Hi, I'd like us to build a small self-driving floor sweeper for shops, school corridors and sports halls. Cleaners there lose hours pushing brooms, and the ride-on machines don't fit the buildings. It's dry indoor work: grit, dust, paper, leaf bits. I expect 200 a year. It should clear a path at least 650 mm wide in one pass, right up to the wall, and still get through an 850 mm clear doorway. Keep it under 750 mm long and 750 mm high, parked. Two people lift it into a van, so 70 kg empty at most.

It should run at 1 m/s, take ramps up to 1:8 and carry 10 kg of sweepings. One charge has to last 3.4 hours at an average draw of 300 W. The red stop button must work even if one part of its circuit has failed, and the robot must stop within 0.5 m from full speed on the level, and stay put on a ramp. It has to notice people, chair legs and stair edges. The cleaner teaches it a route by pushing it round, standing upright, so I want a hand hold 850 to 1,100 mm off the floor that takes a 150 N shove. Emptying it and cleaning out the fine dust must need no tools. Our software runs on a 10.1 inch touch display, 217 x 136 mm active area, so that has to be on it, and readable while pushing too.

We can cut, fold, weld and coat sheet metal here, and we have mills, lathes and printers. Outside we've got the usual people for mouldings, castings, extrusions, formed plastics, rubber, springs, gears and circuit boards. Buy in whatever is standard.

The designer's answer:

**What the building asks of the machine**

I size for the limits: 70 kg plus 10 kg of sweepings. A 1:8 ramp then pulls back with 80 × 9.81 × 0.124 = 97 N, and rolling resistance at 2 % adds 16 N. The other hard cases are a full bin on that ramp, a stop from 1 m/s, and 150 N on the raised handle.

**A wide path through a narrow door**

A single roller 650 mm wide would leave no room for wheels beside it, and could not reach a wall. I use a 336 mm roller and two side brushes of 296 mm that feed it. Their centres are 434 mm apart, so they span 434 + 296 = 730 mm. Each leans 3° forward, so it touches at the front and clears the floor by about 15 mm behind.

The roller could sit ahead of the drive axle, but the brushes reach back to 55 mm ahead of it. A roller in that space means smaller brushes and a narrower path. It goes between the wheels instead, 20 mm behind the axle.

That makes width precious. Gearmotors inboard of the wheels would take it from the roller and bin. Hub motors need only the 32 mm between side frame and tyre. For the same reason the side frames are 3 mm steel plate; 30 mm aluminium profiles would cost 54 mm of inside width.

**Keeping the nose down**

The roller throws up a 30° hood into a bin behind it, so 10 kg of sweepings hangs about 198 mm behind the axle. The 10.5 kg battery goes low in the nose, 188 mm ahead, and about balances it. A twin-wheel castor carries the nose.

On the ramp that is not enough. I estimate the empty centre of mass at 44 mm ahead of the axle and 247 mm up, so I add two sprung castors behind the drive wheels. Rigid ones would lift the drive wheels at the foot of a ramp. Each spring is 2 N/mm, squeezed 22 mm: about 45 N, with 18 mm of upward travel.

**Driving and stopping**

Each hub motor needs 113 N × 0.076 m / 2 = 4.3 N m on the ramp; it is rated at 5. Its 900°/s gives 1.19 m/s. The axle, 16 mm with flats 14 apart, sits in a milled aluminium clamp. With 392 N on a wheel 31 mm out from the clamp, it sees about 32 MPa.

Spring-applied brakes of 8 N m close when the motor supply dies. Together they give 16 / 0.076 = 211 N, against 97 N on the ramp. On the level that is 2.6 m/s², or 0.19 m, plus about 0.1 m while they close, if the tyres grip. Empty, the drive wheels carry about 540 − 90 − 170 = 280 N after the tail and nose castors' share, so 211 N needs a grip of 0.75, and more as the nose dips.

One contactor could weld shut, so two stand in series, each coil fed through its own contact of the stop button. The control board tries each alone before a start.

**A roller that follows the floor**

The roller hangs on two arms that swing 3.5° down and 12° up, with springs taking part of its weight. It rests on the floor with about 17 N, to be checked on a scale. At a friction of 0.5 that costs 17 × 0.5 × 0.07 = 0.6 N m; the drive gives 1.2 N m at 750 rpm through a 4:1 toothed belt. A motor on the frame, anywhere but at the pivot, would change the belt's length as the roller floats, so it rides on the arm.

**A bin that seals but slides**

Foam must seal the bin to the tunnel in front and the filter above. On level rails the top foam would be rubbed all the way in. The rails slope 5°, and lift the bin into it over the last 29 mm. A turn button draws the bin home. Above it, the filter frame hangs on two studs and two thumb screws.

**One arm for screen and handle**

A separate push handle would leave the screen facing away from the person teaching. Screen and bar share one arm, hinged at the rear, which swings over by 120°. The bar then stands 984 mm high and the screen faces the user, but upside down, so our software has to turn the picture, and the touch with it, by 180° while the tiller sensor shows the arm raised.

The arm's moment is about (1.1 kg × 0.53 m + 0.5 × 0.45 + 0.7 × 0.25) × 9.81 = 10 N m, so two friction hinges of 6 N m would hold it with only a fifth to spare. Wear can use that up and drop the screen on a hand, so they have 8 N m each: 16 against 10. Raising the bar then takes (16 + 10) / 0.45 = 58 N. A 150 N push, 371 mm above the pivot, puts 56 N m on an index pin at 42 mm radius: 1,330 N. That is 26 MPa shear in the 8 mm pin and 55 MPa bearing in the 3 mm spine.

**Eyes**

On top, a laser scanner would be in the arm's way. It looks out through a 55 mm slot between the lower body and the upper tier, which stands on four turned posts. One depth camera looks up from the lip for overhangs, another down at the floor ahead. An ultrasonic pair watches the nose and two drop sensors the tail.

**Making 200 a year**

The chassis is laser-cut S235, 2 and 3 mm, located by tabs and slots, welded and powder coated. Deck, trays and covers are 5052 aluminium.

The front shell and upper nose curve both ways, so they are vacuum formed in ABS, with draft on the tool. The rear shells curve one way only and are bent hot from flat sheet. Small bosses with brass inserts are bonded inside three of the four; the upper nose is bonded to the shell behind it. The closed, tough bin suits rotomoulded HDPE, with generous radii and 6 mm play for its scatter. Intricate small covers and camera cups are printed in PA12. The screen housing, filter box and bosses need moulded-in detail and are injection moulded.

Motors, castors, battery, blower, filter, brushes, sensors and hinges are bought.

**Wiring, assembly and service**

Boards and drivers share one tray above the roller. Wheel leads come down the side frames. Leads to the upper tier climb a duct in the slot, and the screen's cable crosses to the arm at the hinge axis, where it moves least.

Chassis first, then the roller unit, wheels, castors, side brush drives, battery, air path and electrics. The lower shells, deck, posts and upper tier follow; bin and brushes go in last. The front shell comes off for the battery, the rear one for the blower and boards.

**Check against the brief**

- Door 850 mm: met, 730 mm over the brushes. Path 650 mm, right up to the wall: to be tested, as the leaning brushes touch 325 mm out only when set about 3 mm into the floor, and touch at the wall only with their rims bent against it.
- Length and height 750 mm: met, about 662 mm from brush to latch, and 675 mm to the top of the stop button.
- 70 kg: to be weighed. The budget is 55 kg; the steelwork may bring it to 62. That leaves 8 kg for the ballast, anti-tip rollers and contact edge called for below, none of them worked out yet. Lifting grips for two people are missing too, and must go on the steel frame within the same 8 kg.
- 10 kg of sweepings: met for grit only. The bin holds 7.7 litres below its mouth, so it takes 1.3 kg per litre to reach 10 kg; dry sand has about 1.5. Light litter fills it sooner: may it be emptied more often then?
- 3.4 hours: 25.6 V × 50 Ah × 0.8 / 300 W = 3.4 h, with no reserve. Roller, blower and brushes at full rating already take 250 W, so the average draw is to be tested; above 300 W the battery must grow.
- 1 m/s: met, 1.19.
- 1:8 ramp: missed with a full bin, for want of ballast. Motors and brakes have the torque. At its foot the drive wheels keep about 300 N by my estimate, so the tyres need a grip of 113 / 300 = 0.38, to be tested. With a full bin the nose castor keeps under 10 N by my estimate. This is the thinnest margin and the first test. Ballast in the nose must hold it down as the robot pulls away uphill; its weight has to be worked out.
- Stop in 0.5 m: not shown. Brake torque gives about 0.3 m from 1 m/s and 0.4 m from 1.19, but an empty robot may skid. Its distance has to be worked out from the tyres' grip, and weight moved on to the drive wheels if it is too long. The turning motors also feed the brake coils once the contactors open, so the stop button must cut those coils separately. Single fault: a welded contactor is covered by the other. A precharge switch that bridged both and stuck on could still feed the brakes through its 10 ohms. Two 8 W coils make 36 ohms and would keep 25.6 × 36 / 46 = 20 V, enough to stay released. So the precharge bridges only the second contactor, and the first cuts it; to be tested with the switch held on.
- People, chair legs, stairs: missed for people and chair legs all round; what the sensors do cover, stairs too, is to be tested. There is no bumper, and the cable duct shades the rear right end of the scan. A contact edge round the nose and that side must open both contactors, and the speed near people has to be worked out from its give.
- Hand hold: height met, 984 mm; the 150 N shove missed. The lock pin takes it, but the bought hinges then see over 1 kN, to be tested, and with its castor stuck on a sill the robot tips forward at about 120 N. Anti-tip rollers must go under the nose, ahead of the castor; their reach for 150 N and their ramp clearance have to be worked out. The pin has 1.5 mm play so that it always drops in, which allows up to 16 mm at the bar.
- Emptying and filter without tools: met, by a turn button and two thumb screws.
- Display: met, in a 217.6 x 136.6 mm window; readable while pushing only once our software turns the picture over.

One more open point and a trade-off. The belt guard clears the floor by 13 mm with a new roller but only about 2 mm after 11 mm of wear, so it would strike a door sill. A wear limit must be worked out from the sills' height, or the large pulley and guard made smaller. And a belt change means dropping the whole roller unit.

The model that follows has no ballast, anti-tip rollers, contact edge, lifting grips or separate cut-off for the brake coils yet. Each of them holds up its release, and so does the question about the bin. 10 kg of loose paper or leaves, at about 0.1 kg per litre, fill 100 litres, which no bin in a machine of this size can hold: after a no, the size limits must give way.

design.py (build123d, millimetres) builds the pieces and their assembly, and ends with product, the parts list, where each made piece names the folder of its shop programs. Part 1 of 4:

FILE: design.py
"""Self-driving floor sweeper. Origin on the floor under the drive axle; the nose points to -y, the robot's left is +x."""

import functools
import math

from build123d import *


def sin(a):
    return math.sin(math.radians(a))


def cos(a):
    return math.cos(math.radians(a))


def tan(a):
    return math.tan(math.radians(a))


# Lower body
WALL, DRAFT, TRIM_GAP = 3, 1.2, 0.1
BODY_W, SEAM_Y, REAR_Y, REAR_R = 275, -50, 293, 205
NOSE_R, CHEEK_R = 317, 230
SKIRT_Z, REAR_SKIRT_Z, DECK_Z, DECK_T = 90, 84, 392, 3
LIP_Y, LIP_R, LIP_Z, LIP_SLOPE = -339, 380, 108, 58
BULGE = [(120, -274), (198, -287), (268, -217), (273, -90)]
BULGE_Z, BULGE_SLOPE, BULGE_CY, BLEND = 251, 35, -42, 12
ARCH_GAP = 8  # even all round the tyre: passes grit, and takes no finger
PAD_W, PAD_H, PAD_T, PAD_Z, PAD_PITCH = 70, 78, 8, 137, 50
SONAR_Z, SONAR_PITCH, SONAR_D, SONAR_HOLE, SONAR_BEZEL = 337, 25, 18, 22, (56, 30)
LOW_EYE_Z, LOW_EYE, HIGH_EYE = 124, (97, 31), (96, 21)
LOW_LENSES, HIGH_LENSES, HIGH_EYE_DROP = ((-24, 9), (-1, 4), (7, 4), (22, 9)), ((-22, 7), (22, 7)), -1  # place and diameter
SHELL_SCREW_YS, SHELL_SCREW_ZS = (-64, -5, 55), (179, 241, 303, 365)
HATCH_Y, HATCH_Z, HATCH_W, HATCH_H, HATCH_T, HATCH_KNUCKLE = 13, 297, 108, 68, 5, 40
LAMP_AT, LAMP_Z, LAMP = 30, 347, (76, 42)
RIM_IN, RIM_T, BOSS_H, PRINT_GAP, GLUE_GAP = 11.5, 8, 14, 0.25, 0.2

# Upper tier; the nose is lofted through rows of (x, y) at four heights
TIER_W, TIER_R, TIER_Z, SHELF_Z, TOP_Z, STEP_Y, TOP_Y = 249, 170, 450, 594, 643, -94, -48
NOSE_ROWS = {
    TIER_Z: [(0, -322), (75, -314), (146, -283), (195, -236), (232, -165), (TIER_W, STEP_Y)],
    469: [(0, -350), (75, -342), (146, -315), (197, -273), (235, -198), (TIER_W, STEP_Y)],
    493: [(0, -318), (75, -315), (146, -301), (197, -260), (235, -187), (TIER_W, STEP_Y)],
    SHELF_Z: [(0, -272), (75, -268), (146, -249), (195, -211), (232, -153), (TIER_W, STEP_Y)],
}
COVER_T, TRAY_T, UPPER_T, CHANNEL_W, BAY_Y, BAY_Z, BAY_W = 2, 3, 4, 53, -246, 493, 147.5
POST_X, POST_YS, POST_D, POST_H = 223, (-100, 106), 19, TIER_Z - DECK_Z - DECK_T
DUCT_X, DUCT_Y, DUCT_W, DUCT_D, RISER, RISER_D = -185, -98, 110, 60, (-172, -98), 48
DUCT_H = POST_H - 0.5
SCANNER_Y, SCANNER_Z, SCANNER_HOLE = -247, 371, 76
DECK_PLUG_AT, DECK_PLUG_D, SHELF_VENTS, SHELF_VENT = (-61, -86), 10, ((76, -136), (120, -212)), (22, 3)
STOP_AT, KEY_AT, RESET_AT = (-202, 76), (-205, 0), (-166, 0)

# Tiller: screen and handlebar on an arm that folds back for pushing
SCREEN_Y, SCREEN_Z, SCREEN_LEAN, SCREEN = -296, 582, 10, (217, 136)
HOUSING_W, HOUSING_H, HOUSING_D, BACK_T = 292, 176, 42, 3
BAR_Y, BAR_Z, BAR_D, BAR_WALL, BAR_W, GRIP_D = -199, 644, 25, 3, 240, 32
TILLER_Y, TILLER_Z, TILLER_OPEN = 247, 613, 120  # pivot
ARM_W, ARM_H, ARM_WALL, NECK_T = 100, 30, 2, 4
KNUCKLE_W, KNUCKLE_SQUARE, KNUCKLE_SCREW_YS = 20, 8, (-20, -38)
LOCK_R, LOCK_ANGLE, LOCK_D, LOCK_THREAD, LOCK_STROKE = 42, 285, 8, (16, 1.5), 5  # index plunger under the arm
LOCK_HOLE_D = 9.5  # wide enough that the pin drops in before the welded lip stops the tiller
LUG_X, LUG_T, LUG_REACH, STOP_BAR_ZS, TILLER_SENSOR_AT = 43, 6, 57, (612, 638), (-30, 120)

# Running gear
WHEEL_X, WHEEL_R, WHEEL_W, CAP_D, CAP_T, CAP_PCD = 267, 76, 46, 134, 8, 112
ARCH_R = WHEEL_R + ARCH_GAP
AXLE_D, AXLE_FLATS, BRAKE_D, BRAKE_ZS = 16, 14, 92, (-28, -13.2)
CLAMP_W, CLAMP_L, CLAMP_H, CLAMP_SCREW_Y, AXLE_PLATE_T = 24, 64, 52, 18, 8
CLAMP_BOLTS = [(y, z) for y in (-20, 20) for z in (24, 42)]
WHEEL_LEAD_X, WHEEL_LEAD_Y, WHEEL_LEAD_ZS = 224, 36, (104, 140)
CASTOR_Y, CASTOR_R, CASTOR_W, CASTOR_TRAIL, CASTOR_ASKEW, CASTOR_PITCH = -241, 34, 54, 24, -27, 46

# Sprung tail castors. Each presses with 45 N and gains 2 N a mm: they help to keep the nose down under a full bin, though pulling away uphill needs ballast there too, and leave the drive wheels 300 N at the foot of a 1:8 ramp
TAIL_X, TAIL_Y, TAIL_R, TAIL_W, TAIL_TRAIL, TAIL_H, TAIL_TRAVEL = 250, 135, 20, 18, 13, 54, (-4, 18)
PLUNGER_D, PLUNGER_L, STEM, STEM_L, TAIL_BUSH, TAIL_GUIDE = 12, 92, 8, 12, (14, 20, 1), 62  # bush: seat, flange and its thickness
TAIL_WIRE, TAIL_SPRING_D, TAIL_COILS, TAIL_FREE = 1.6, 17, 9, 72.5
DROP_SENSOR_AT = (227, 184)

# Chassis
FRAME_X, FRAME_T, FRAME_YS, SHEET_T = 209, 3, (-114, 225), 2
RAIL_Y, RAIL_Z, RAIL_SLOPE = 200, 51, 5  # the rails rise toward the front, and lift the bin on to its top seal in the last 29 of its way
TAB_ZS, TAB_L, TAB_PLAY, CHEEK_TAB_Y = (140, 228), 24, 0.15, -150  # tabs and slots set the plates for welding
FLOOR_Z, BULKHEAD_Y, CHEEK_X, MID_Z, BIN_WALL_Y = 100, -104, 134, 272, 102
BRACKET_YS, BRACKET_ZS, GUSSET_Z = (-74, 66), (165, 376), 80
BATTERY, BATTERY_PAD, BATTERY_PAD_OUTLINE = (260, 168, 211), 5, (250, 26, 3)
STRAP_W, STRAP_REACH, STRAP_Y, STRAP_Z, STRAP_PULL = 28, 117, -132, 176, 1

# Side brushes
BRUSH_X, BRUSH_Y, BRUSH_R, BRUSH_LEAN, BRUSH_FACE_Z = 217, -208, 148, 3, 107
BRUSH_DISC_D, BRUSH_PCD, BRUSH_SHAFT, GEARBOX_PCD, BRUSH_BRACKET_W = 104, 42, 10, 40, 56
BRUSH_SLOT_Y = 34  # beside the gearbox, so that a straight driver passes it
HUB_TOP, HUB_H, HUB_FLANGE, HUB_GRUB_Z = -5, 19, 7.5, 12

# Roller
ROLLER_Y, ROLLER_R, ROLLER_W, ROLLER_SQUARE, ROLLER_SCREW_XS = 20, 70, 168, 14, (-130, -10, 110)
BRISTLE_BEND = 3  # the roller lies on the floor with 17 N, and sweeps a stripe 40 wide
ROLLER_Z = ROLLER_R - BRISTLE_BEND
PIVOT, FLOAT, PIVOT_D, PIVOT_TUBE, BUSH = (-84, 125), (-3.5, 12), 12, (20, 2.5, 205.5), (16, 15)
SWING_X, SWING_T, TAIL_ZS, HOUSING_PCD, SPIGOT_D = 181, 4, (100, 116), 44, 34
BELT_CENTRES, BELT_LEAN, BELT_X, PULLEY_DS = 152.2, 20, 196.5, (94.4, 22.7)  # 500-5M-9 on 60 and 15 teeth
GUARD_H, ACCESS_D = 17, 56
STOP_SLOT = (-8, 3)  # travel of the lower stop; at its lowest the shaft still clears the tunnel, and the belt guard the floor
MOTOR = (ROLLER_Y - BELT_CENTRES * sin(BELT_LEAN), ROLLER_Z + BELT_CENTRES * cos(BELT_LEAN))
PIN_D, PIN_L, THREAD_DEPTH, SPRING_EYE, SPRING_PIN = 12, 31, 15, (62, 111), (76, 245)
SPRING_WIRE, SPRING_D, SPRING_COILS, SPRING_FREE = 0.8, 10, 75, 82
TUNNEL_W, TUNNEL_Y, TUNNEL_Z, TUNNEL_R, HOOD_Z, THROW, SKIRT_SCREW_Z = 171, -57, 28, 77, 91, 30, 36
SKIRT_XS, SKIRT_YS = (-150, -50, 50, 150), (-44, 84)
INLET_Z, FLAP_Z, FLAP_T, FINGER_W = 45, 12, 1, 16  # small litter passes under the front flap, and larger lifts its fingers

# Bin, filter and blower
MOUTH, MOUTH_Z, FOAM_T, SQUEEZE, GASKET_T, GASKET_GAP = (320, 52), 194, 10, 2.5, 6, 4
BIN_PLAY, BIN_WALL, BIN_EDGE = 6, 3.5, 10  # 13 litres, 7.7 of them under the mouth's lip; the play takes the moulding's 1 % and the bow of its walls
BIN_W, BIN_Y, BIN_TOP = FRAME_X - BIN_PLAY, BIN_WALL_Y + SHEET_T + FOAM_T - SQUEEZE, MID_Z - SHEET_T - TRAY_T - FOAM_T + SQUEEZE
SOLE_W, SOLE_Z, SOLE_FLANK = 125, 43, 45
GUIDE_OUTLINE, GUIDE_T, GUIDE_AT = (90, 16, 3), 5, (170, 82)  # felt strips centre the bin to within 1, and yield to a wide one
GRIP_Y, GRIP_ZS, GRIP_DEPTH, BIN_THROAT_YS = 145, (196, 230), 22, (139, 203)
FILTER, FILTER_Y, THROAT, BOX_TOP = (280, 110, 50), 185, (262, 92), 335
RECESS, BOW_PITCH, BOW_H, BOW_D = (122, 64, 36), 96, 30, 10
BIN_SENSOR, LATCH_Z, LATCH_T, LATCH_D, LATCH_PLAY, LATCH_HEAD = (-120, 246), 285, 4, 8, 0.9, 3
LATCH_RAMP, KEYHOLE, KEYHOLE_SLIDE = (16, 20), (10, 6), 8  # ramp: length and angle

# Electrics
VOLTS, BOARD, BOARD_T, BOARD_CORNER, BOARD_HOLE_D, STANDOFF_H = 25.6, (130, 80), 1.6, 3, 3.2, 10
BOARD_HOLES = [(x, y) for x in (-60, 0, 60) for y in (-35, 35)]
POWER_AT, CONTROL_AT = (-130, -35), (-130, 58)
POWER_PLUGS = {"motors in": (48, -17), "logic in": (-45, -17), "wheels": (26, 27), "roller": (5, 27), "blower": (-13, 27), "brushes": (-31, 27), "logic": (-49, 27)}
CONTROL_PLUGS = {"logic": (-47, -33), "brushes": (-30, -33), "left brush": (-12, -33), "right brush": (11, -33), "stop": (41, -33), "contactors": (55, -22), "converter": (56, -10), "charger": (58, 2),
                 "lamps": (-48, 33), "sonar": (-35, 33), "bin": (-23, 33), "tiller": (-11, 33), "blower": (11, 33), "roller": (23, 33), "can": (44, 33), "left drop": (58, 20), "right drop": (58, 11)}
WHEEL_DRIVER_AT, ROLLER_DRIVER_AT, CONVERTER_AT, DROP_AT = (118, -25), (145, 68), (10, 93), (68, 52)
CONTACTORS_AT, FUSES_AT = ((8, -38), (8, 30)), ((-36, -38), (-36, 34))
COMPUTER_AT, RADIO_AT = (150, 20), (-145, 165)

# ISO metric screws: pitch, clearance hole, and the heads (diameter, height, key)
PITCH = {3: 0.5, 4: 0.7, 5: 0.8, 6: 1.0, 8: 1.25}
CLEAR = {3: 3.4, 4: 4.5, 5: 5.5, 6: 6.6}
SUNK_HEAD = {3: (6.72, 1.86, 2), 4: (8.96, 2.48, 2.5), 5: (11.2, 3.1, 3)}
BUTTON_HEAD = {3: (5.7, 1.65, 2), 4: (7.6, 2.2, 2.5), 5: (9.5, 2.75, 3), 6: (10.5, 3.3, 4)}
CAP_HEAD = {4: (7, 4, 3), 5: (8.5, 5, 4), 6: (10, 6, 5)}
CLINCH = {3: (4.2, 6.3, 1.5), 4: (5.4, 7.9, 2), 5: (6.4, 8.7, 2), 6: (8.7, 11, 4)}  # shank, body, height
CLIP_GROOVE, CLIP_D, CLIP_T = 9, 18.5, 1.1  # DIN 6799, for shafts of 12
SEAT_WASHER = (13, 24, 2.5)  # ISO 7089 M12

UP, DOWN, LEFT, RIGHT, FORE, AFT = (0, 0, 1), (0, 0, -1), (1, 0, 0), (-1, 0, 0), (0, -1, 0), (0, 1, 0)
SIDES = (1, -1)
CUT, COMMON = Mode.SUBTRACT, Mode.INTERSECT
ON_BASE = (Align.CENTER, Align.CENTER, Align.MIN)


# ---------------------------------------------------------------- places

def at(x, y, z, way=UP):
    """A place whose z axis points that way; its x axis is level."""
    across = (1, 0, 0) if abs(way[2]) == 1 else Vector(UP).cross(Vector(way))
    return Plane((x, y, z), x_dir=across, z_dir=way).location


def pair(x, y, z, way=UP):
    """The place on the left, and its mirror image on the right."""
    return [at(s * x, y, z, (s * way[0], way[1], way[2])) for s in SIDES]


def ring(place, pcd, count, first=0):
    return [place * Rot(0, 0, first + 360 / count * k) * Pos(pcd / 2, 0, 0) for k in range(count)]


def grid(place, dx, dy):
    return [place * Pos(i * dx / 2, j * dy / 2, 0) for i in SIDES[:2 if dx else 1] for j in SIDES[:2 if dy else 1]]


def along(places, dz, flip=False):
    return [p * Pos(0, 0, dz) * Rot(180 * flip, 0, 0) for p in places]


def swung(point, angle):
    """A point (y, z) of the roller arms when they have risen by that angle."""
    y, z = point[0] - PIVOT[0], point[1] - PIVOT[1]
    return PIVOT[0] + y * cos(angle) - z * sin(angle), PIVOT[1] + y * sin(angle) + z * cos(angle)


def round_corner(width, radius, angle, inset, z):
    """Left and right on a rear corner, looking out; the angle counts from the side."""
    return pair(width - radius + (radius - inset) * cos(angle), REAR_Y - radius + (radius - inset) * sin(angle), z, (cos(angle), sin(angle), 0))


def screen_back_y(z):
    return SCREEN_Y + HOUSING_D / cos(SCREEN_LEAN) + (z - SCREEN_Z) * tan(SCREEN_LEAN)


ARM_YS, NECK_W = (screen_back_y(TILLER_Z), TILLER_Y + 13), ARM_W / 2 + NECK_T
LIP_BACK = TILLER_Y + 35
CHEEK_CX = BODY_W - CHEEK_R
CHEEK_AT = math.degrees(math.asin(CHEEK_CX / (NOSE_R - CHEEK_R)))
CHEEK_CY = -(NOSE_R - CHEEK_R) * cos(CHEEK_AT)


def on_cheek(angle, inset):
    return CHEEK_CX + (CHEEK_R - inset) * sin(angle), CHEEK_CY - (CHEEK_R - inset) * cos(angle)


FRAME_OUT, DECK_TOP, TRAY_TOP, BOARD_TRAY_TOP = FRAME_X + FRAME_T, DECK_Z + DECK_T, TIER_Z + UPPER_T, MID_Z + TRAY_T
BATTERY_Y, BATTERY_TOP = BULKHEAD_Y - BATTERY[1] / 2, FLOOR_Z + BATTERY_PAD + BATTERY[2]
STRAP_X, STRAP_INSIDE = CHEEK_X + FRAME_T + SHEET_T, BATTERY_PAD - STRAP_PULL
STRAPS = [at(0, STRAP_Y, BATTERY_TOP + STRAP_INSIDE), at(0, BULKHEAD_Y - BATTERY[1] - STRAP_INSIDE, STRAP_Z, FORE)]
COVER_Z, SHELF_UNDER = TOP_Z - COVER_T, SHELF_Z - COVER_T
WHEELS = pair(WHEEL_X, 0, WHEEL_R, LEFT)
CLAMPS = [Pos(s * FRAME_OUT, 0, WHEEL_R) * Rot(0, 0, 90 - 90 * s) for s in SIDES]
CASTOR = Pos(0, CASTOR_Y, 0) * Rot(0, 0, CASTOR_ASKEW)
CASTOR_AXLE = CASTOR * at(0, -CASTOR_TRAIL, CASTOR_R, LEFT)
TAILS = [Pos(s * TAIL_X, TAIL_Y, 0) for s in SIDES]
TAIL_AXLE = at(0, -TAIL_TRAIL, TAIL_R, LEFT)
TAIL_LEG_ZS = [TAIL_H + TAIL_TRAVEL[1] + TAIL_BUSH[2] + dz for dz in (0, TAIL_GUIDE)]  # undersides of the bracket's legs
TAIL_CLIP_Z = TAIL_LEG_ZS[0] + FRAME_T - TAIL_TRAVEL[0]
TAIL_SPRINGS = along(TAILS, TAIL_CLIP_Z + CLIP_T + SEAT_WASHER[2])
TAIL_SPRING_L = round(TAIL_LEG_ZS[1] - TAIL_BUSH[2] - TAIL_SPRINGS[0].position.Z, 1)
TAIL_BUSHES = [p for z in TAIL_LEG_ZS for p in along(TAILS, z)]
DROP_SENSORS = pair(*DROP_SENSOR_AT, TAIL_LEG_ZS[0], DOWN)
RAIL = Pos(0, RAIL_Y, RAIL_Z) * Rot(-RAIL_SLOPE, 0, 0)
BRUSHES = [Pos(s * BRUSH_X, BRUSH_Y, BRUSH_FACE_Z) * Rot(BRUSH_LEAN, 0, 0) * Rot(0, 0, 90 - 90 * s) for s in SIDES]
ROLLER = at(0, ROLLER_Y, ROLLER_Z, LEFT)
HALF_SHELLS = [ROLLER, ROLLER * Rot(0, 180, 0)]
HOUSINGS = pair(SWING_X + SWING_T, ROLLER_Y, ROLLER_Z, LEFT)
MOTOR_FACE = at(SWING_X, *MOTOR, LEFT)
LARGE_PULLEY, SMALL_PULLEY = at(BELT_X, ROLLER_Y, ROLLER_Z, LEFT), at(BELT_X, *MOTOR, LEFT) * Rot(0, 0, 90)
DOWN_PIN, UP_PIN = swung((92, TAIL_ZS[0] - PIN_D / 2), FLOAT[0]), swung((86, TAIL_ZS[1] + PIN_D / 2), FLOAT[1])
ROD_GROOVE = FRAME_OUT + 0.5
ROD_END = ROD_GROOVE + 3.5
DOWN_PINS, UP_PINS, SPRING_PINS = (pair(FRAME_X, *p, LEFT) for p in (DOWN_PIN, UP_PIN, SPRING_PIN))
SPRING_WAY = Vector(0, SPRING_PIN[0] - SPRING_EYE[0], SPRING_PIN[1] - SPRING_EYE[1])
SPRING_L = round(SPRING_WAY.length - 12)
SPRINGS = along(pair(SWING_X + SWING_T / 2, *SPRING_EYE, tuple(SPRING_WAY.normalized())), 5.8)
FLAP, END_SKIRT = at(0, TUNNEL_Y - SHEET_T, INLET_Z + SKIRT_SCREW_Z - TUNNEL_Z, FORE), at(0, BIN_WALL_Y + SHEET_T, SKIRT_SCREW_Z, AFT)
END_STRIPS = along([FLAP], FLAP_T) + along([END_SKIRT], SHEET_T)
SIDE_SKIRTS = pair(TUNNEL_W + SHEET_T, sum(SKIRT_YS) / 2, SKIRT_SCREW_Z, LEFT)
PADS = pair(*[(a + b) / 2 for a, b in zip(BULGE[1], BULGE[2])], PAD_Z, (sin(45), -cos(45), 0))
SONAR = at(0, -NOSE_R, SONAR_Z, FORE)
LOW_WINDOW = at(0, LIP_Y + (LOW_EYE_Z - LIP_Z) / tan(LIP_SLOPE), LOW_EYE_Z, (0, -sin(LIP_SLOPE), cos(LIP_SLOPE)))
HIGH_SLOPE = 34
HIGH_WINDOW = at(0, -334, 458.5, (0, -sin(HIGH_SLOPE), -cos(HIGH_SLOPE)))
HATCH = at(BODY_W, HATCH_Y, HATCH_Z, LEFT)
HATCH_PIN = (HATCH_H / 2 - HATCH_T / 2, HATCH_T / 2 + 0.3)  # up, out
LAMPS = round_corner(BODY_W, REAR_R, LAMP_AT, 0, LAMP_Z)
FACE = Pos(0, SCREEN_Y, SCREEN_Z) * Rot(90 - SCREEN_LEAN, 0, 0)
HINGES = pair(CHANNEL_W + TRAY_T, TILLER_Y, TILLER_Z, LEFT)
KNUCKLES = [Pos(s * (ARM_W / 2 - ARM_WALL - 0.3 - KNUCKLE_W / 2), TILLER_Y, TILLER_Z) for s in SIDES]
LOCK, LOCK_HOLE = (at(x, TILLER_Y + LOCK_R * cos(a), TILLER_Z + LOCK_R * sin(a), LEFT) for x, a in ((LUG_X, LOCK_ANGLE), (CHANNEL_W + TRAY_T, LOCK_ANGLE - TILLER_OPEN)))
TILLER_SENSOR = at(*TILLER_SENSOR_AT, SHELF_UNDER)
POSTS = [p for y in POST_YS for p in pair(POST_X, y, DECK_TOP)]
BLOWER = Pos(0, FILTER_Y, BOX_TOP + GASKET_GAP)
LATCH, BOW = at(0, REAR_Y, LATCH_Z, AFT), at(0, REAR_Y - RECESS[2], MOUTH_Z, AFT)
SENSOR = at(BIN_SENSOR[0], BIN_WALL_Y + SHEET_T, BIN_SENSOR[1], AFT)
SENSOR_SEATS = [(SENSOR, SHEET_T), *[(p, FRAME_T) for p in DROP_SENSORS], (TILLER_SENSOR, COVER_T)]  # each with the sheet between its two nuts
BOARDS = [Pos(*p, MID_Z + STANDOFF_H) for p in (POWER_AT, CONTROL_AT)]
SWITCHES = [Pos(*p, TOP_Z) for p in (STOP_AT, KEY_AT, RESET_AT)]

# Bosses are bonded to the inside of the shells, held by a jig with the holes of the deck, tray or covers: z up to the screw, y toward the wall
TO_WALL = Rot(-90, 0, 180)
FRONT_BOSSES = [p * TO_WALL for a in (44, 86) for p in pair(*on_cheek(a, RIM_IN), DECK_Z, (sin(a), -cos(a), 0))]
REAR_BOSSES = [p * TO_WALL for p in pair(BODY_W - RIM_IN, 67, DECK_Z, LEFT) + round_corner(BODY_W, REAR_R, 30, RIM_IN, DECK_Z) + pair(58, REAR_Y - RIM_IN, DECK_Z, AFT)]
TOP_BOSSES = [p * TO_WALL for p in pair(TIER_W - RIM_IN, -15, COVER_Z, LEFT) + round_corner(TIER_W, TIER_R, 24, RIM_IN, COVER_Z) + round_corner(TIER_W, TIER_R, 83, RIM_IN, COVER_Z)]
FOOT_BOSSES = [p * TO_WALL * Rot(0, 180, 0) for p in pair(TIER_W - RIM_IN, -55, TRAY_TOP, LEFT) + pair(TIER_W - RIM_IN, 70, TRAY_TOP, LEFT) + round_corner(TIER_W, TIER_R, 60, RIM_IN, TRAY_TOP)]
BOSSES = FRONT_BOSSES + REAR_BOSSES + TOP_BOSSES + FOOT_BOSSES
RIM_INSERTS = pair(170, -194, SHELF_UNDER) + pair(229, -121, SHELF_UNDER)
SPINE_NUTS = pair(66, -25, COVER_Z) + pair(66, 136, COVER_Z)
BAY_NUTS = pair(105, -232, SHELF_UNDER)

# Screws, each at the face that its head bears on
POST_BOLTS = along(POSTS, POST_H + UPPER_T)
AXLE_BOLTS = [c * at(CLAMP_W - 6, y, z, LEFT) for c in CLAMPS for y, z in CLAMP_BOLTS]
AXLE_SCREWS = [p for c in CLAMPS for p in grid(c * at(CLAMP_W / 2, 0, -AXLE_FLATS / 2 - AXLE_PLATE_T, DOWN), 0, 2 * CLAMP_SCREW_Y)]
CAP_SCREWS = [p for w in WHEELS for p in ring(w * Pos(0, 0, WHEEL_W / 2 + 2), CAP_PCD, 3, 75)]
CASTOR_SCREWS = grid(at(0, CASTOR_Y, FLOOR_Z), CASTOR_PITCH, CASTOR_PITCH)
BRUSH_LEG, BRUSH_SLOTS = CHEEK_X + FRAME_T - BRUSH_X, [(-s * BRUSH_SLOT_Y, 28) for s in SIDES]
BRACKET_SCREWS = [b * at(BRUSH_LEG + FRAME_T, y, z, LEFT) for b in BRUSHES for y, z in BRUSH_SLOTS]
GEARBOX_SCREWS = [p for b in BRUSHES for p in ring(b * at(0, 0, -FRAME_T, DOWN), GEARBOX_PCD, 4, 45)]
HUBS = along(BRUSHES, HUB_TOP - HUB_H)
HUB_GRUBS = [h * at(BRUSH_SHAFT / 2 - 1 + 6, 0, HUB_GRUB_Z, LEFT) for h in HUBS]
BRUSH_SCREWS = [p for h in HUBS for p in ring(h * at(0, 0, -5, DOWN), BRUSH_PCD, 3, 60)]
STRAP_EYES = pair(STRAP_X, 0, SHEET_T - STRAP_REACH, LEFT)
STRAP_SCREWS = [s * p for s in STRAPS for p in STRAP_EYES]
SKIRT_PITCHES = (SKIRT_XS, [y - sum(SKIRT_YS) / 2 for y in SKIRT_YS])
END_SKIRT_SCREWS = [s * Pos(x, 0, SHEET_T) for s in END_STRIPS for x in SKIRT_PITCHES[0]]
SIDE_SKIRT_SCREWS = [s * Pos(x, 0, 2 * SHEET_T) for s in SIDE_SKIRTS for x in SKIRT_PITCHES[1]]
PIN_SCREWS = along(DOWN_PINS + UP_PINS + SPRING_PINS, FRAME_T)
HOUSING_SCREWS = [p for h in HOUSINGS for p in ring(h * Pos(0, 0, 4), HOUSING_PCD, 3, 90)]
SHELL_HALF_SCREWS = [h * at(19, 0, x, LEFT) for h in HALF_SHELLS for x in ROLLER_SCREW_XS]
MOTOR_SCREWS = ring(MOTOR_FACE * Pos(0, 0, SWING_T), 40, 4, 45)
GUARD_SCREWS = [at(SWING_X + SWING_T + 2, y, z, LEFT) for y, z in ((-12, 132), (-20, 165))]
PULLEY_COVER_SCREWS = grid(at(FRAME_OUT + SHEET_T, ROLLER_Y - 4, 63, LEFT), 120, 0)
BOARD_TRAY_SCREWS = pair(192, -87, BOARD_TRAY_TOP) + pair(192, 114, BOARD_TRAY_TOP)
STANDOFFS = [b * Pos(x, y, -STANDOFF_H) for b in BOARDS for x, y in BOARD_HOLES]
UNIT_FEET = {"wheel driver": (142, 60), "roller driver": (88, 0), "converter": (76, 0), "contactor": (0, 54), "fuse": (0, 60), "computer": (118, 110), "radio": (0, 96)}
TRAY_UNITS = [("wheel driver", WHEEL_DRIVER_AT), ("roller driver", ROLLER_DRIVER_AT), ("converter", CONVERTER_AT), *[("contactor", p) for p in CONTACTORS_AT], *[("fuse", p) for p in FUSES_AT]]
UNIT_SCREWS = [p for unit, xy in TRAY_UNITS for p in grid(at(*xy, BOARD_TRAY_TOP + 3), *UNIT_FEET[unit])]
COMPUTER_SCREWS = grid(at(*COMPUTER_AT, TRAY_TOP + 3), *UNIT_FEET["computer"]) + grid(at(*RADIO_AT, TRAY_TOP + 3), *UNIT_FEET["radio"])
BOX_SCREWS = grid(at(0, FILTER_Y, MID_Z + 3), 346, 70)
FILTER_SCREWS = grid(at(0, FILTER_Y, MID_Z - SHEET_T - TRAY_T, DOWN), 312, 80)
FILTER_STUDS, THUMB_SCREWS = FILTER_SCREWS[::2], FILTER_SCREWS[1::2]
BLOWER_FEET = (128, 64)
BLOWER_SCREWS = grid(BLOWER * Pos(0, 0, 3), *BLOWER_FEET)
SOCKET = at(FRAME_OUT, HATCH_Y, HATCH_Z + 3, LEFT)
SOCKET_SCREWS = grid(SOCKET * Pos(0, 0, 3), 44, 0)
FRONT_SCREWS = [p for z in SHELL_SCREW_ZS for p in pair(BODY_W + 0.3, SHELL_SCREW_YS[0], z, LEFT)]
REAR_SCREWS = [p for y in SHELL_SCREW_YS[1:] for z in SHELL_SCREW_ZS[:2] for p in pair(BODY_W, y, z, LEFT)]
PAD_SCREWS = [p for pad in PADS for p in along(grid(pad, 0, PAD_PITCH), -WALL, True)]
LOW_EYE_DEPTH, HIGH_EYE_DEPTH, EYE_PITCH = 31, 15, 45
EYE_SCREWS = along(grid(LOW_WINDOW, EYE_PITCH, 0), -LOW_EYE_DEPTH, True) + along(grid(HIGH_WINDOW * Pos(0, HIGH_EYE_DROP, 0), EYE_PITCH, 0), -HIGH_EYE_DEPTH, True)
DECK_SCREWS = along(FRONT_BOSSES + REAR_BOSSES, DECK_T)
CRADLE_SCREWS = grid(at(0, SCANNER_Y + 6, DECK_TOP), 108, 72)
SCANNER_SCREWS = grid(at(0, SCANNER_Y, SCANNER_Z - SHEET_T, DOWN), 40, 40)
FOOT_SCREWS = along(FOOT_BOSSES, UPPER_T)
SPINE_SCREWS = [p for y in (-180, -20, 130, 255) for p in pair(71, y, TIER_Z, DOWN)]
HINGE_SCREWS = [p for h in HINGES for p in grid(h * Pos(0, 0, 3), 36, 0)]
KNUCKLE_SCREWS = [k * at(0, y, -ARM_H / 2, DOWN) for k in KNUCKLES for y in KNUCKLE_SCREW_YS]
BACK_PITCH, DISPLAY_PITCH = (268, 152), (252, 100)
BACK_SCREWS = along(grid(FACE, *BACK_PITCH), -HOUSING_D, True)
DISPLAY_SCREWS = along(grid(FACE, *DISPLAY_PITCH), -15, True)
COVER_SCREWS = along(TOP_BOSSES + RIM_INSERTS + SPINE_NUTS + BAY_NUTS, COVER_T)
END_SCREWS = pair(66, 281, TOP_Z)
LATCH_SCREWS = along([LATCH], LATCH_T + LATCH_PLAY + LATCH_HEAD)
BOW_SCREWS = along(grid(BOW, BOW_PITCH, 0), -BIN_WALL - 1, True)


# ---------------------------------------------------------------- features, for use inside BuildPart

def block(xs, ys, zs, mode=Mode.ADD):
    with Locations((sum(xs) / 2, sum(ys) / 2, sum(zs) / 2)):
        Box(abs(xs[1] - xs[0]), abs(ys[1] - ys[0]), abs(zs[1] - zs[0]), mode=mode)


def rods(places, d, z0, z1, mode=Mode.ADD):
    with Locations(*along(places, z0)):
        Cylinder(d / 2, z1 - z0, align=ON_BASE, mode=mode)


def holes(places, d, depth, above=0):
    rods(places, d, -depth, above, CUT)


def sunk_holes(places, size, depth):
    """Clearance holes with the countersink for ISO 10642."""
    head, height, _ = SUNK_HEAD[size]
    holes(places, CLEAR[size], depth, 1)
    with Locations(*along(places, -height)):
        Cone(size / 2, head / 2 + 1, height + 1, align=ON_BASE, mode=CUT)


def clinch_holes(places, size, depth):
    holes(places, CLINCH[size][0], depth)


def blind_threads(places, size, depth):
    """Tapped so deep, and drilled three pitches deeper."""
    core, bottom = size - PITCH[size], depth + 3 * PITCH[size]
    holes(places, size, depth)
    holes(places, core, bottom)
    with Locations(*along(places, -bottom, True)):
        Cone(core / 2, 0, core / 2 / tan(59), align=ON_BASE, mode=CUT)


def prism(place, shape, z0, z1, mode=Mode.ADD):
    """A flat shape, laid on the place and drawn out along its z axis."""
    laid = place * Pos(0, 0, z0)
    extrude(shape.moved(laid), z1 - z0, dir=Plane(laid).z_dir, mode=mode)


def drafted(places, w, h, r, z0, z1, mode=Mode.ADD, angle=1):
    """A rounded block of these sizes at z0, which narrows toward z1."""
    less = abs(z1 - z0) * tan(angle)
    for place in places:
        loft([rounded(w - 2 * k, h - 2 * k, r - k).moved(place * Pos(0, 0, z)) for k, z in ((0, z0), (less, z1))], ruled=True, mode=mode)


def cones(places, d, z0, z1, mode=Mode.ADD):
    """Bosses and core pins of this diameter at z0, which narrow toward z1."""
    with Locations(*along(places, z0, z1 < z0)):
        Cone(d / 2, d / 2 - abs(z1 - z0) * tan(0.7), abs(z1 - z0), align=ON_BASE, mode=mode)


def turned(profile, mode=Mode.ADD):
    """A closed profile of (radius, z), turned about the z axis."""
    revolve(outline(profile).moved(Plane.XZ.location), Axis.Z, mode=mode)


PLAN, SIDE, FRONT = Location(), Plane.YZ.location, Plane.XZ.location  # (x, y) along z; (y, z) along x; (x, z) along -y
ORIGIN = [PLAN]


def outline(corners):
    """A polygon of (u, v) or (u, v, corner radius)."""
    with BuildSketch() as sketch:
        Polygon(*[c[:2] for c in corners], align=None)
        for corner in corners:
            if len(corner) > 2:
                fillet(sketch.vertices().sort_by_distance((*corner[:2], 0))[0], corner[2])
    return sketch.sketch


def both_sides(corners):
    return outline(corners + [(-c[0], *c[1:]) for c in reversed(corners)])


def rounded(w, h, r, u=0, v=0):
    with BuildSketch() as sketch:
        with Locations((u, v)):
            RectangleRounded(w, h, r)
    return sketch.sketch


def window(us, vs, r=8):
    return rounded(us[1] - us[0], vs[1] - vs[0], r, sum(us) / 2, sum(vs) / 2)


def oblong(length, width, u=0, v=0, angle=0):
    with BuildSketch() as sketch:
        with Locations((u, v)):
            SlotOverall(length, width, rotation=angle)
    return sketch.sketch


def folded(path, t, r):
    """The section of a bent sheet: one face runs along the path, the metal lies to its right, r is the inside radius."""
    points = [Vector(*p) for p in path]
    ways = [(b - a).normalized() for a, b in zip(points, points[1:])]
    rights = [Vector(w.Y, -w.X) for w in ways]
    near, far = [path[0]], [tuple(points[0] + rights[0] * t)[:2]]
    for k in range(1, len(path) - 1):
        to_left = ways[k - 1].cross(ways[k]).Z > 0
        mitre = points[k] + (rights[k - 1] + rights[k]) * (t / (1 + rights[k - 1].dot(rights[k])))
        near.append((*path[k], r if to_left else r + t))
        far.append((mitre.X, mitre.Y, r + t if to_left else r))
    return outline(near + [path[-1], tuple(points[-1] + rights[-1] * t)[:2]] + far[::-1])


def creases(part):
    """The edges at which two faces meet at an angle, with the normals of both."""
    normals = {}
    for face in part.faces():
        for edge in face.edges():
            normals.setdefault(edge, []).append(face.normal_at(edge @ 0.5))
    return {e: n for e, n in normals.items() if len(n) == 2 and n[0].get_angle(n[1]) > 1}


def hollow_edges(part):
    """The creases that are inside corners."""
    return [e for e, n in creases(part).items() if part.is_inside(e @ 0.5 + (n[0] - n[1]).normalized() / 2)]


def other_hand(part):
    with BuildPart() as piece:
        mirror(part, Plane.YZ)
    return piece.part


# ---------------------------------------------------------------- lower shells

def front_plan(inset, end, draft=0):
    """The nose arc and the two cheek arcs, with straight sides back to y = end."""
    a, b, c = (on_cheek(angle, inset) for angle in (CHEEK_AT, 60, 90 - draft))
    x = c[0] + (end - c[1]) * tan(draft)
    with BuildSketch() as sketch:
        with BuildLine():
            ThreePointArc((-a[0], a[1]), (0, inset - NOSE_R), a)
            for s in SIDES:
                ThreePointArc(*[(s * x, y) for x, y in (a, b, c)])
            Polyline(c, (x, end), (-x, end), (-c[0], c[1]))
        make_face()
    return sketch.sketch


def rear_plan(width, radius, start, inset=0):
    return both_sides([(width - inset, start), (width - inset, REAR_Y - inset, radius - inset)])


def bulge(inset, low):
    """The faceted bulge over the left brush motor, under a conical roof."""
    roof = BULGE_Z - inset / cos(BULGE_SLOPE)
    with BuildPart() as piece:
        with BuildSketch(Plane.XY.offset(low)):
            Polygon(*BULGE, (BULGE[0][0], BULGE[-1][1]), align=None)
            if inset:
                offset(amount=-inset, kind=Kind.INTERSECTION)
        extrude(amount=DECK_Z - low)
        with BuildSketch(Plane.XZ.offset(-BULGE_CY)):
            eave, ridge = roof - 100 * tan(BULGE_SLOPE), roof + 25 * tan(BULGE_SLOPE)
            Polygon((0, low), (BODY_W + 100, low), (BODY_W + 100, eave), (BODY_W - 25, ridge), (0, ridge), align=None)
        revolve(axis=Axis((0, BULGE_CY, 0), UP), mode=COMMON)
        eaves = piece.faces().filter_by(GeomType.CONE)[0].edges()
        fillet([e for e in eaves if e.center().X < BULGE[1][0] - 5 and e.center().Y < BULGE[0][1] + 2 and e.geom_type != GeomType.CIRCLE], 18 - inset)
        outer = [e for f in piece.faces().filter_by(GeomType.PLANE) if f.normal_at().X > 0.5 for e in f.edges()]
        fillet([e for e in dict.fromkeys(outer) if e.center().Z > low + 1 and e.center().Y < BULGE[-1][1] - 8], 12 - inset)
    return piece.part


@functools.cache
def front_body(inset=0, past=0):
    """The solid that the front shell wraps: inset from its outside, and running past its trimmed edges."""
    low, high, left = SKIRT_Z - past, DECK_Z - TRIM_GAP + past, bulge(inset, SKIRT_Z - past - 20)
    r, z = LIP_R - inset, LIP_Z - inset * tan((90 - LIP_SLOPE) / 2)
    lip = outline([(0, low), (r, low), (r, z, 10 - inset), (r - 60, z + 60 * tan(LIP_SLOPE)), (0, z + 60 * tan(LIP_SLOPE))])
    with BuildPart() as piece:
        revolve(lip.moved(Pos(0, LIP_Y + LIP_R, 0) * FRONT), Axis((0, LIP_Y + LIP_R, 0), UP))
        block((-BULGE[1][0] - 4, BULGE[1][0] + 4), (LIP_Y - 10, -190), (low, high), COMMON)
        add([left, other_hand(left)])
        prism(PLAN, front_plan(inset, SEAM_Y + past, DRAFT), low, high)
        split(bisect_by=Plane.XY.offset(low), keep=Keep.TOP)
        fillet(hollow_edges(piece.part), BLEND + inset)
    return piece.part


def wheel_arches():
    rods([at(0, 0, WHEEL_R, LEFT)], 2 * ARCH_R, -BODY_W - 5, BODY_W + 5, CUT)


def make_front_shell():
    with BuildPart() as piece:
        add(front_body())
        add(front_body(WALL, 5), mode=CUT)
        wheel_arches()
        holes(grid(SONAR, 0, SONAR_PITCH), SONAR_HOLE, 10, 1)
        prism(LOW_WINDOW, oblong(*LOW_EYE), -8, 5, CUT)
        sunk_holes(FRONT_SCREWS, 4, WALL + 1)
        holes(PAD_SCREWS, CLEAR[3], WALL + 1, 1)
    return piece.part


def wrapped_wall(width, radius, start):
    return folded([(-width, start), (-width, REAR_Y), (width, REAR_Y), (width, start)], WALL, radius - WALL)


def make_rear_shell():
    with BuildPart() as piece:
        prism(PLAN, wrapped_wall(BODY_W, REAR_R, SEAM_Y + 0.6), REAR_SKIRT_Z, DECK_Z)
        wheel_arches()
        cx, cy = BODY_W - REAR_R, REAR_Y - REAR_R
        prism(PLAN, both_sides([(cx, cy), (cx + 320 * cos(45), cy + 320 * sin(45))]), 0, BIN_TOP + 3.5, CUT)  # bin opening
        for x in range(-36, 37, 12):  # exhaust slots
            prism(at(x, REAR_Y, 358, AFT), oblong(40, 6, angle=90), -5, 1, CUT)
        holes([LATCH], LATCH_D + 2, 5, 1)
        holes(LAMPS, 22, 5, 1)
        prism(HATCH, rounded(76, 40, 6, -2, -3), -5, 1, CUT)
        prism(HATCH, rounded(HATCH_KNUCKLE, 5, 1, 0, HATCH_PIN[0]), -5, 1, CUT)
        sunk_holes(REAR_SCREWS, 4, WALL + 1)
    return piece.part


def shell_boss_body():
    """A pad that lies on the wall, and a boss on a rib."""
    reach = RIM_IN - WALL
    with BuildPart() as piece:
        with BuildSketch():
            with Locations((0, reach - 160)):
                Circle(160)
                Circle(157.5, mode=CUT)
            Rectangle(20, 40, mode=COMMON)
            Circle(4.2)
            with Locations((0, -5)):
                Rectangle(6, 2, mode=CUT)  # flat for the gate
            Rectangle(2.4, reach - 1, align=(Align.CENTER, Align.MIN))
        extrude(amount=-BOSS_H, taper=1)
    return piece.part


def make_shell_boss():
    with BuildPart() as piece:
        add(shell_boss_body())
        holes(ORIGIN, 4, 6)
        cones(ORIGIN, 3.8, -6, -BOSS_H, CUT)
    return piece.part


def make_corner_pad():
    with BuildPart() as piece:
        prism(PLAN, rounded(PAD_W, PAD_H, 9), 0, PAD_T)
        fillet(piece.faces().sort_by(Axis.Z)[-1].edges(), 3)
        prism(PLAN, rounded(PAD_W - 6, PAD_H - 6, 6), 0, PAD_T - 2.5, CUT)
        rods(grid(PLAN, 0, PAD_PITCH), 9, 0, PAD_T - 2)
        block((-PAD_W / 2 + 2, PAD_W / 2 - 2), (-1, 1), (0, PAD_T - 2))
        rods(grid(PLAN, 0, PAD_PITCH), 2.2, 0, PAD_T - 1, CUT)
    return piece.part


def make_sonar_bezel():
    with BuildPart() as piece:
        prism(PLAN, oblong(*SONAR_BEZEL, angle=90), 0, 3)
        fillet(piece.faces().sort_by(Axis.Z)[-1].edges(), 1.5)
        rods(grid(PLAN, 0, SONAR_PITCH), SONAR_HOLE - 2 * PRINT_GAP, -10, 0)
        holes(grid(PLAN, 0, SONAR_PITCH), SONAR_D + 2 * PRINT_GAP, 10, 3)
        holes(grid(Pos(0, 0, 3), 0, SONAR_PITCH), SONAR_D + 3, 1.5)
    return piece.part


def camera_cup(size, depth, room, drop):
    """Holds a depth camera behind its window, in a cut-out of the shell."""
    with BuildPart() as piece:
        prism(PLAN, oblong(size[0] - 2 * GLUE_GAP, size[1] - 2 * GLUE_GAP), -depth, 0)
        chamfer(piece.faces().sort_by(Axis.Z)[0].edges(), 1)
        prism(PLAN, oblong(size[0] - 2.8, size[1] - 2.8), -2, 0, CUT)
        prism(PLAN, oblong(room[0] + 2 * PRINT_GAP, room[1] + 2 * PRINT_GAP, 0, drop), 2.5 - depth, 0, CUT)
        rods(grid(Pos(0, drop, 0), EYE_PITCH, 0), CLEAR[3], -depth, 0, CUT)
        rods([Pos(0, drop, 0)], 11, -depth, 0, CUT)
    return piece.part


def make_low_camera_cup():
    return camera_cup(LOW_EYE, LOW_EYE_DEPTH, (90, 25), 0)


def make_high_camera_cup():
    with BuildPart() as piece:
        add(camera_cup(HIGH_EYE, HIGH_EYE_DEPTH, (80, 13), HIGH_EYE_DROP))
        prism(SIDE, outline([(7, -HIGH_EYE_DEPTH), (11, -HIGH_EYE_DEPTH), (11, -9)]), -50, 50, CUT)  # clears the chin
    return piece.part


def camera_window(size, lenses, drop):
    with BuildPart() as piece:
        prism(PLAN, oblong(size[0] - 3.4, size[1] - 3.4), -2, 0)
        for x, d in lenses:
            holes([Pos(x, drop, 0)], d + 0.6, 2)
    return piece.part


def make_low_window():
    return camera_window(LOW_EYE, LOW_LENSES, 0)


def make_high_window():
    return camera_window(HIGH_EYE, HIGH_LENSES, HIGH_EYE_DROP)


def make_hatch():
    with BuildPart() as piece:
        prism(PLAN, rounded(HATCH_W, HATCH_H, 11), 0.3, HATCH_T + 0.3)
        prism(SIDE, rounded(HATCH_H, HATCH_T, HATCH_T / 2 - 0.1, 0, HATCH_PIN[1]), -HATCH_W, HATCH_W, COMMON)
        block((-HATCH_KNUCKLE / 2 - 0.1, HATCH_KNUCKLE / 2 + 0.1), (HATCH_H / 2 - HATCH_T - 1.5, HATCH_H), (0, 9), CUT)
        rods([at(0, *HATCH_PIN, LEFT)], 2.5, -HATCH_W, HATCH_W, CUT)
        prism(PLAN, rounded(HATCH_W - 16, 38, 6, 0, 1), 0, 3, CUT)
        rods([Pos(0, -26, 0)], 6 + 2 * PRINT_GAP, 0, 3.3, CUT)
    return piece.part


def make_hatch_hinge():
    with BuildPart() as piece:
        prism(PLAN, rounded(HATCH_KNUCKLE - 2 * PRINT_GAP, 5 - 2 * PRINT_GAP, 1, 0, HATCH_PIN[0] - PRINT_GAP), -WALL, HATCH_PIN[1])
        rods([at(0, *HATCH_PIN, LEFT)], 4.7, PRINT_GAP - HATCH_KNUCKLE / 2, HATCH_KNUCKLE / 2 - PRINT_GAP)
        rods([at(0, *HATCH_PIN, LEFT)], 2.3, -HATCH_W, HATCH_W, CUT)
    return piece.part


def make_lamp_lens():
    axis = [at(0, 0, -REAR_R, AFT)]
    with BuildPart() as piece:
        prism(PLAN, oblong(*LAMP), -6, 4)
        rods(axis, 2 * REAR_R + 6, -30, 30, COMMON)
        rods(axis, 2 * REAR_R, -30, 30, CUT)
        rods(ORIGIN, 22 - 2 * PRINT_GAP, -8, 0.5)
        rods(ORIGIN, 16 + 2 * PRINT_GAP, -8, 0, CUT)
    return piece.part


def make_deck():
    with BuildPart() as piece:
        prism(PLAN, front_plan(0, SEAM_Y), DECK_Z, DECK_TOP)
        prism(PLAN, rear_plan(BODY_W, REAR_R, SEAM_Y), DECK_Z, DECK_TOP)
        holes([at(0, SCANNER_Y, DECK_TOP)], SCANNER_HOLE, DECK_T)
        holes(POSTS, 12.2, DECK_T)
        holes([at(*RISER, DECK_TOP)], RISER_D, DECK_T)
        holes([at(*DECK_PLUG_AT, DECK_TOP)], DECK_PLUG_D, DECK_T)
        sunk_holes(DECK_SCREWS, 3, DECK_T)
        sunk_holes(CRADLE_SCREWS, 4, DECK_T)
    return piece.part

POST_PROFILE = [(5.5, -2.5), (6, -2), (6, 0), (13, 0), (13, 2), (12, 3), (POST_D / 2, 3), (POST_D / 2, POST_H - 0.5), (POST_D / 2 - 0.5, POST_H)]


def make_post():
    with BuildPart() as piece:
        turned([(0, -2.5), *POST_PROFILE, (0, POST_H)])
        rods(ORIGIN, CLEAR[6], -3, POST_H, CUT)
    return piece.part


def make_cable_duct():
    with BuildPart() as piece:
        prism(PLAN, rounded(DUCT_W, DUCT_D, 3), 0, DUCT_H)
        prism(PLAN, rounded(DUCT_W - 4, DUCT_D - 4, 1), 0, POST_H, CUT)
    return piece.part


def make_scanner_cradle():
    path = [(-64, DECK_Z), (-40, DECK_Z), (-40, SCANNER_Z), (40, SCANNER_Z), (40, DECK_Z), (64, DECK_Z)]
    with BuildPart() as piece:
        prism(FRONT, folded(path, SHEET_T, 2), -SCANNER_Y - 52, -SCANNER_Y + 40)
        clinch_holes(CRADLE_SCREWS, 4, 8)
        holes(SCANNER_SCREWS, CLEAR[3], SHEET_T)
    return piece.part


# ---------------------------------------------------------------- upper tier

def nose_point(t, z):
    """The nose at height z; t runs from -5 at the right seam to 5 at the left. The creases between the rows are rounded."""
    levels = list(NOSE_ROWS)

    def knee(d):
        return 0 if d < -6 else d if d > 6 else (d + 6) ** 2 / 24

    def station(k):
        k = abs(k)
        column = [Vector(*NOSE_ROWS[h][k]) for h in levels]
        rates = [(b - a) / (h1 - h0) for a, b, h0, h1 in zip(column, column[1:], levels, levels[1:])]
        return sum(((b - a) * knee(z - h) for a, b, h in zip(rates, rates[1:], levels[1:])), column[0] + rates[0] * (z - levels[0]))

    ends = [Vector(sin(2 * DRAFT), -s * cos(2 * DRAFT)) * (station(5) - station(4)).length for s in SIDES]
    curve = Edge.make_spline([Vector(math.copysign(station(k).X, k), station(k).Y, z) for k in range(-5, 6)], ends, parameters=list(range(-5, 6)), scale=False).geom_adaptor()
    return [(Vector(curve.Value(u)), Vector(curve.DN(u, 1)).normalized()) for u in t]


def nose_row(z, inset=0):
    steps, row = [k / 2 for k in range(-10, 11)], []
    for (point, way), (higher, _) in zip(nose_point(steps, z), nose_point(steps, z + 0.1)):
        inward = Vector(-way.Y, way.X, 0)
        row.append(point + inward * inset * math.hypot(1, (higher - point).dot(inward) / 0.1))
    return row


@functools.cache
def nose_body(inset=0):
    heights = [440, 445, 450, 455, 459, 463, 466, 469, 472, 475, 479, 483, 487, 490, 493, 496, 499, 504, 510, 520, 535, 550, 565, 580, 594, 604]
    sections, back = [], Vector(0, 10 + inset, 0)
    for z in heights:
        row = nose_row(z, inset)
        corners = [row[-1], row[-1] + back, row[0] + back, row[0]]
        sections.append(Wire([Edge.make_spline(row, parameters=list(range(len(row)))), *(Edge.make_line(a, b) for a, b in zip(corners, corners[1:]))]))
    return Solid.make_loft(sections)


SCREEN_CUT = window((-BAY_W, BAY_W), (BAY_Z, 700), 11)


def make_upper_nose():
    with BuildPart() as piece:
        add(nose_body())
        block((-300, 300), (-400, STEP_Y - TRIM_GAP), (TIER_Z, SHELF_UNDER - TRIM_GAP), COMMON)
        add(nose_body(WALL), mode=CUT)
        prism(FRONT, SCREEN_CUT, 200, 400, CUT)
        prism(HIGH_WINDOW, oblong(*HIGH_EYE), -7, 5, CUT)
    return piece.part


def make_upper_shell():  # bonded to the nose, the seam filled before painting
    step = [(STEP_Y, TIER_Z), (300, TIER_Z), (300, COVER_Z), (TOP_Y + 1.6, COVER_Z), (STEP_Y + 2.6, SHELF_UNDER), (STEP_Y, SHELF_UNDER)]
    with BuildPart() as piece:
        prism(PLAN, wrapped_wall(TIER_W, TIER_R, STEP_Y), TIER_Z, COVER_Z)
        prism(SIDE, outline(step), -300, 300, COMMON)
        for s in SIDES:  # vents for the computer
            for x in (8, 22, 36, 50):
                prism(at(s * x, REAR_Y, 510, AFT), oblong(60, 5, angle=90), -5, 1, CUT)
    return piece.part


def make_nose_rim():  # bonded across the seam
    edge = [(p.X, p.Y) for p in nose_row(SHELF_UNDER, WALL + 0.05)[14:]]
    with BuildPart() as piece:
        with BuildSketch():
            with BuildLine():
                Spline(*edge)
                Polyline(edge[-1], (edge[-1][0], -70), (236, -70), (236, -109), (222, -112), (205, -160), (163, -184), (edge[0][0], -222), edge[0])
            make_face()
        extrude(amount=RIM_T / 2, both=True)
        block((0, BAY_W + 4), (-300, 0), (-RIM_T, RIM_T), CUT)
        rods([Pos(p.position.X, p.position.Y, 0) for p in RIM_INSERTS[::2]], 4, -RIM_T, RIM_T, CUT)
    return piece.part


def make_upper_tray():
    side = TIER_W - WALL - 0.5
    with BuildPart() as piece:
        with BuildSketch(Plane.XY.offset(TIER_Z)):
            with BuildLine():
                for s in SIDES:
                    ThreePointArc((s * side, STEP_Y + 6), (s * 226, -164), (s * 190, -229))
                    ThreePointArc((s * 190, -229), (s * 142, -276), (s * 60, -308))
                Line((-60, -308), (60, -308))
                Line((-side, STEP_Y + 6), (side, STEP_Y + 6))
            make_face()
        extrude(amount=UPPER_T)
        prism(PLAN, rear_plan(TIER_W, TIER_R, STEP_Y + 6, WALL + 0.5), TIER_Z, TRAY_TOP)
        holes([at(*RISER, TRAY_TOP)], RISER_D, UPPER_T)
        holes(POST_BOLTS, CLEAR[6], UPPER_T)
        holes(SPINE_SCREWS, CLEAR[5], UPPER_T)
        clinch_holes(COMPUTER_SCREWS, 4, 8)
        sunk_holes(FOOT_SCREWS, 3, UPPER_T)
    return piece.part


@functools.cache
def top_cover():
    edge = [(p.X, p.Y) for p in nose_row(SHELF_UNDER)[14:]]
    with BuildPart() as plan:
        with BuildSketch(Plane.XY.offset(TIER_Z)):
            with BuildLine():
                Spline(*edge)
                Polyline(edge[-1], (CHANNEL_W + 1, STEP_Y), (CHANNEL_W + 1, edge[0][1]), edge[0])
            make_face()
        extrude(amount=250)
        prism(PLAN, outline([(CHANNEL_W + 1, STEP_Y), (TIER_W, STEP_Y), (TIER_W, REAR_Y, TIER_R), (CHANNEL_W + 1, REAR_Y)]), TIER_Z, TIER_Z + 250)
    with BuildPart() as piece:
        prism(SIDE, folded([(BAY_Y - 2, SHELF_Z), (STEP_Y + 1, SHELF_Z), (TOP_Y, TOP_Z), (300, TOP_Z)], COVER_T, 2), 0, 300)
        add(plan.part, mode=COMMON)
        sunk_holes(COVER_SCREWS[::2], 3, COVER_T)
        holes(END_SCREWS[:1], CLEAR[3], COVER_T)
        for xy in SHELF_VENTS:
            prism(PLAN, oblong(*SHELF_VENT, *xy), SHELF_UNDER, SHELF_Z, CUT)
    return piece.part


def make_left_cover():
    return top_cover()


def make_right_cover():
    with BuildPart() as piece:
        mirror(top_cover(), Plane.YZ)
        holes(SWITCHES[:1], 22.3, COVER_T)  # IEC 60947-5-1 panel holes
        holes(SWITCHES[1:], 16.2, COVER_T)
    return piece.part


@functools.cache
def make_left_spine():  # below the channel
    path = [(84, TRAY_TOP), (CHANNEL_W, TRAY_TOP), (CHANNEL_W, COVER_Z), (78, COVER_Z)]
    web = [(-221, TIER_Z), (REAR_Y - 4, TIER_Z), (REAR_Y - 4, TOP_Z), (-40, TOP_Z), (-40, 632), (-52, 632), (-90, SHELF_UNDER), (-221, SHELF_UNDER)]
    with BuildPart() as piece:
        prism(FRONT, folded(path, TRAY_T, 4), -300, 300)
        prism(SIDE, outline(web), 0, 100, COMMON)
        for ys in ((-190, -50), (-20, 150)):
            prism(SIDE, window(ys, (485, 562), 15), 0, 100, CUT)
        holes(HINGES[:1], 12.5, TRAY_T)
        holes([LOCK_HOLE], LOCK_HOLE_D, TRAY_T)
        clinch_holes(HINGE_SCREWS[:2], 4, 6)
        clinch_holes(SPINE_SCREWS[::2], 5, UPPER_T + TRAY_T)
        clinch_holes(SPINE_NUTS[::2] + along(END_SCREWS[:1], -COVER_T), 3, TRAY_T)
    return piece.part


def make_right_spine():
    return other_hand(make_left_spine())


def make_channel():
    """Floor of the tiller's channel; its front is the screen's bay, and its rear lip, backed by the stop bar, stops the open tiller."""
    path = [(-294, 484), (BAY_Y, 484), (BAY_Y, SHELF_UNDER), (LIP_BACK - COVER_T, SHELF_UNDER), (LIP_BACK - COVER_T, TOP_Z), (REAR_Y, TOP_Z)]
    with BuildPart() as piece:
        prism(SIDE, folded(path, COVER_T, 2), -BAY_W, BAY_W)
        prism(PLAN, both_sides([(BAY_W - 1.5, -300), (BAY_W - 1.5, -222, 3), (CHANNEL_W, -222), (CHANNEL_W, 300)]), TIER_Z, 700, COMMON)
        front, rear = TILLER_Y - LUG_REACH - 3, LIP_BACK + 5  # the cable and the lock pass through the floor; the cut-out runs right through the bend
        way = [(-12, TILLER_Y - 32, 6), (10, TILLER_Y - 32, 3), (10, front, 6), (CHANNEL_W + 5, front), (CHANNEL_W + 5, rear), (-12, rear)]
        prism(PLAN, outline(way), SHELF_UNDER - COVER_T, SHELF_UNDER + 10, CUT)
        holes([TILLER_SENSOR], 12.3, COVER_T)
        clinch_holes(BAY_NUTS, 3, COVER_T)
    return piece.part


# ---------------------------------------------------------------- tiller

ARM_NOTCH = window((-14, 14), (TILLER_Y - 26, TILLER_Y + 30), 6)


def make_tiller_arm():
    axis = at(0, 0, TILLER_Z, AFT)
    with BuildPart() as piece:
        prism(axis, rounded(ARM_W, ARM_H, 3), SCREEN_Y, ARM_YS[1])
        prism(axis, rounded(ARM_W - 2 * ARM_WALL, ARM_H - 2 * ARM_WALL, 1), SCREEN_Y, ARM_YS[1], CUT)
        split(bisect_by=Plane(FACE).offset(-HOUSING_D), keep=Keep.BOTTOM)
        prism(PLAN, ARM_NOTCH, TILLER_Z - ARM_H, TILLER_Z, CUT)
        holes(HINGES, 12.5, 12)
        holes(KNUCKLE_SCREWS, CLEAR[5], ARM_WALL)
    return piece.part


KNUCKLE_YS, KNUCKLE_ZS, KNUCKLE_THREAD = (-48, 12), (ARM_WALL - ARM_H / 2, ARM_H / 2 - ARM_WALL - 0.4), 14
KNUCKLE_SECTION = [(s * (KNUCKLE_W / 2 - dx), z) for s in SIDES for dx, z in ((1, KNUCKLE_ZS[0]), (0, KNUCKLE_ZS[0] + 1), (0, KNUCKLE_ZS[1] - 1), (1, KNUCKLE_ZS[1]))[::s]]


def make_knuckle():
    with BuildPart() as piece:
        prism(FRONT, outline(KNUCKLE_SECTION), -KNUCKLE_YS[1], -KNUCKLE_YS[0])
        block((-KNUCKLE_W, KNUCKLE_W), (-KNUCKLE_SQUARE / 2, KNUCKLE_SQUARE / 2), (-KNUCKLE_SQUARE / 2, KNUCKLE_SQUARE / 2), CUT)
        blind_threads([at(0, y, KNUCKLE_ZS[0], DOWN) for y in KNUCKLE_SCREW_YS], 5, KNUCKLE_THREAD)
    return piece.part
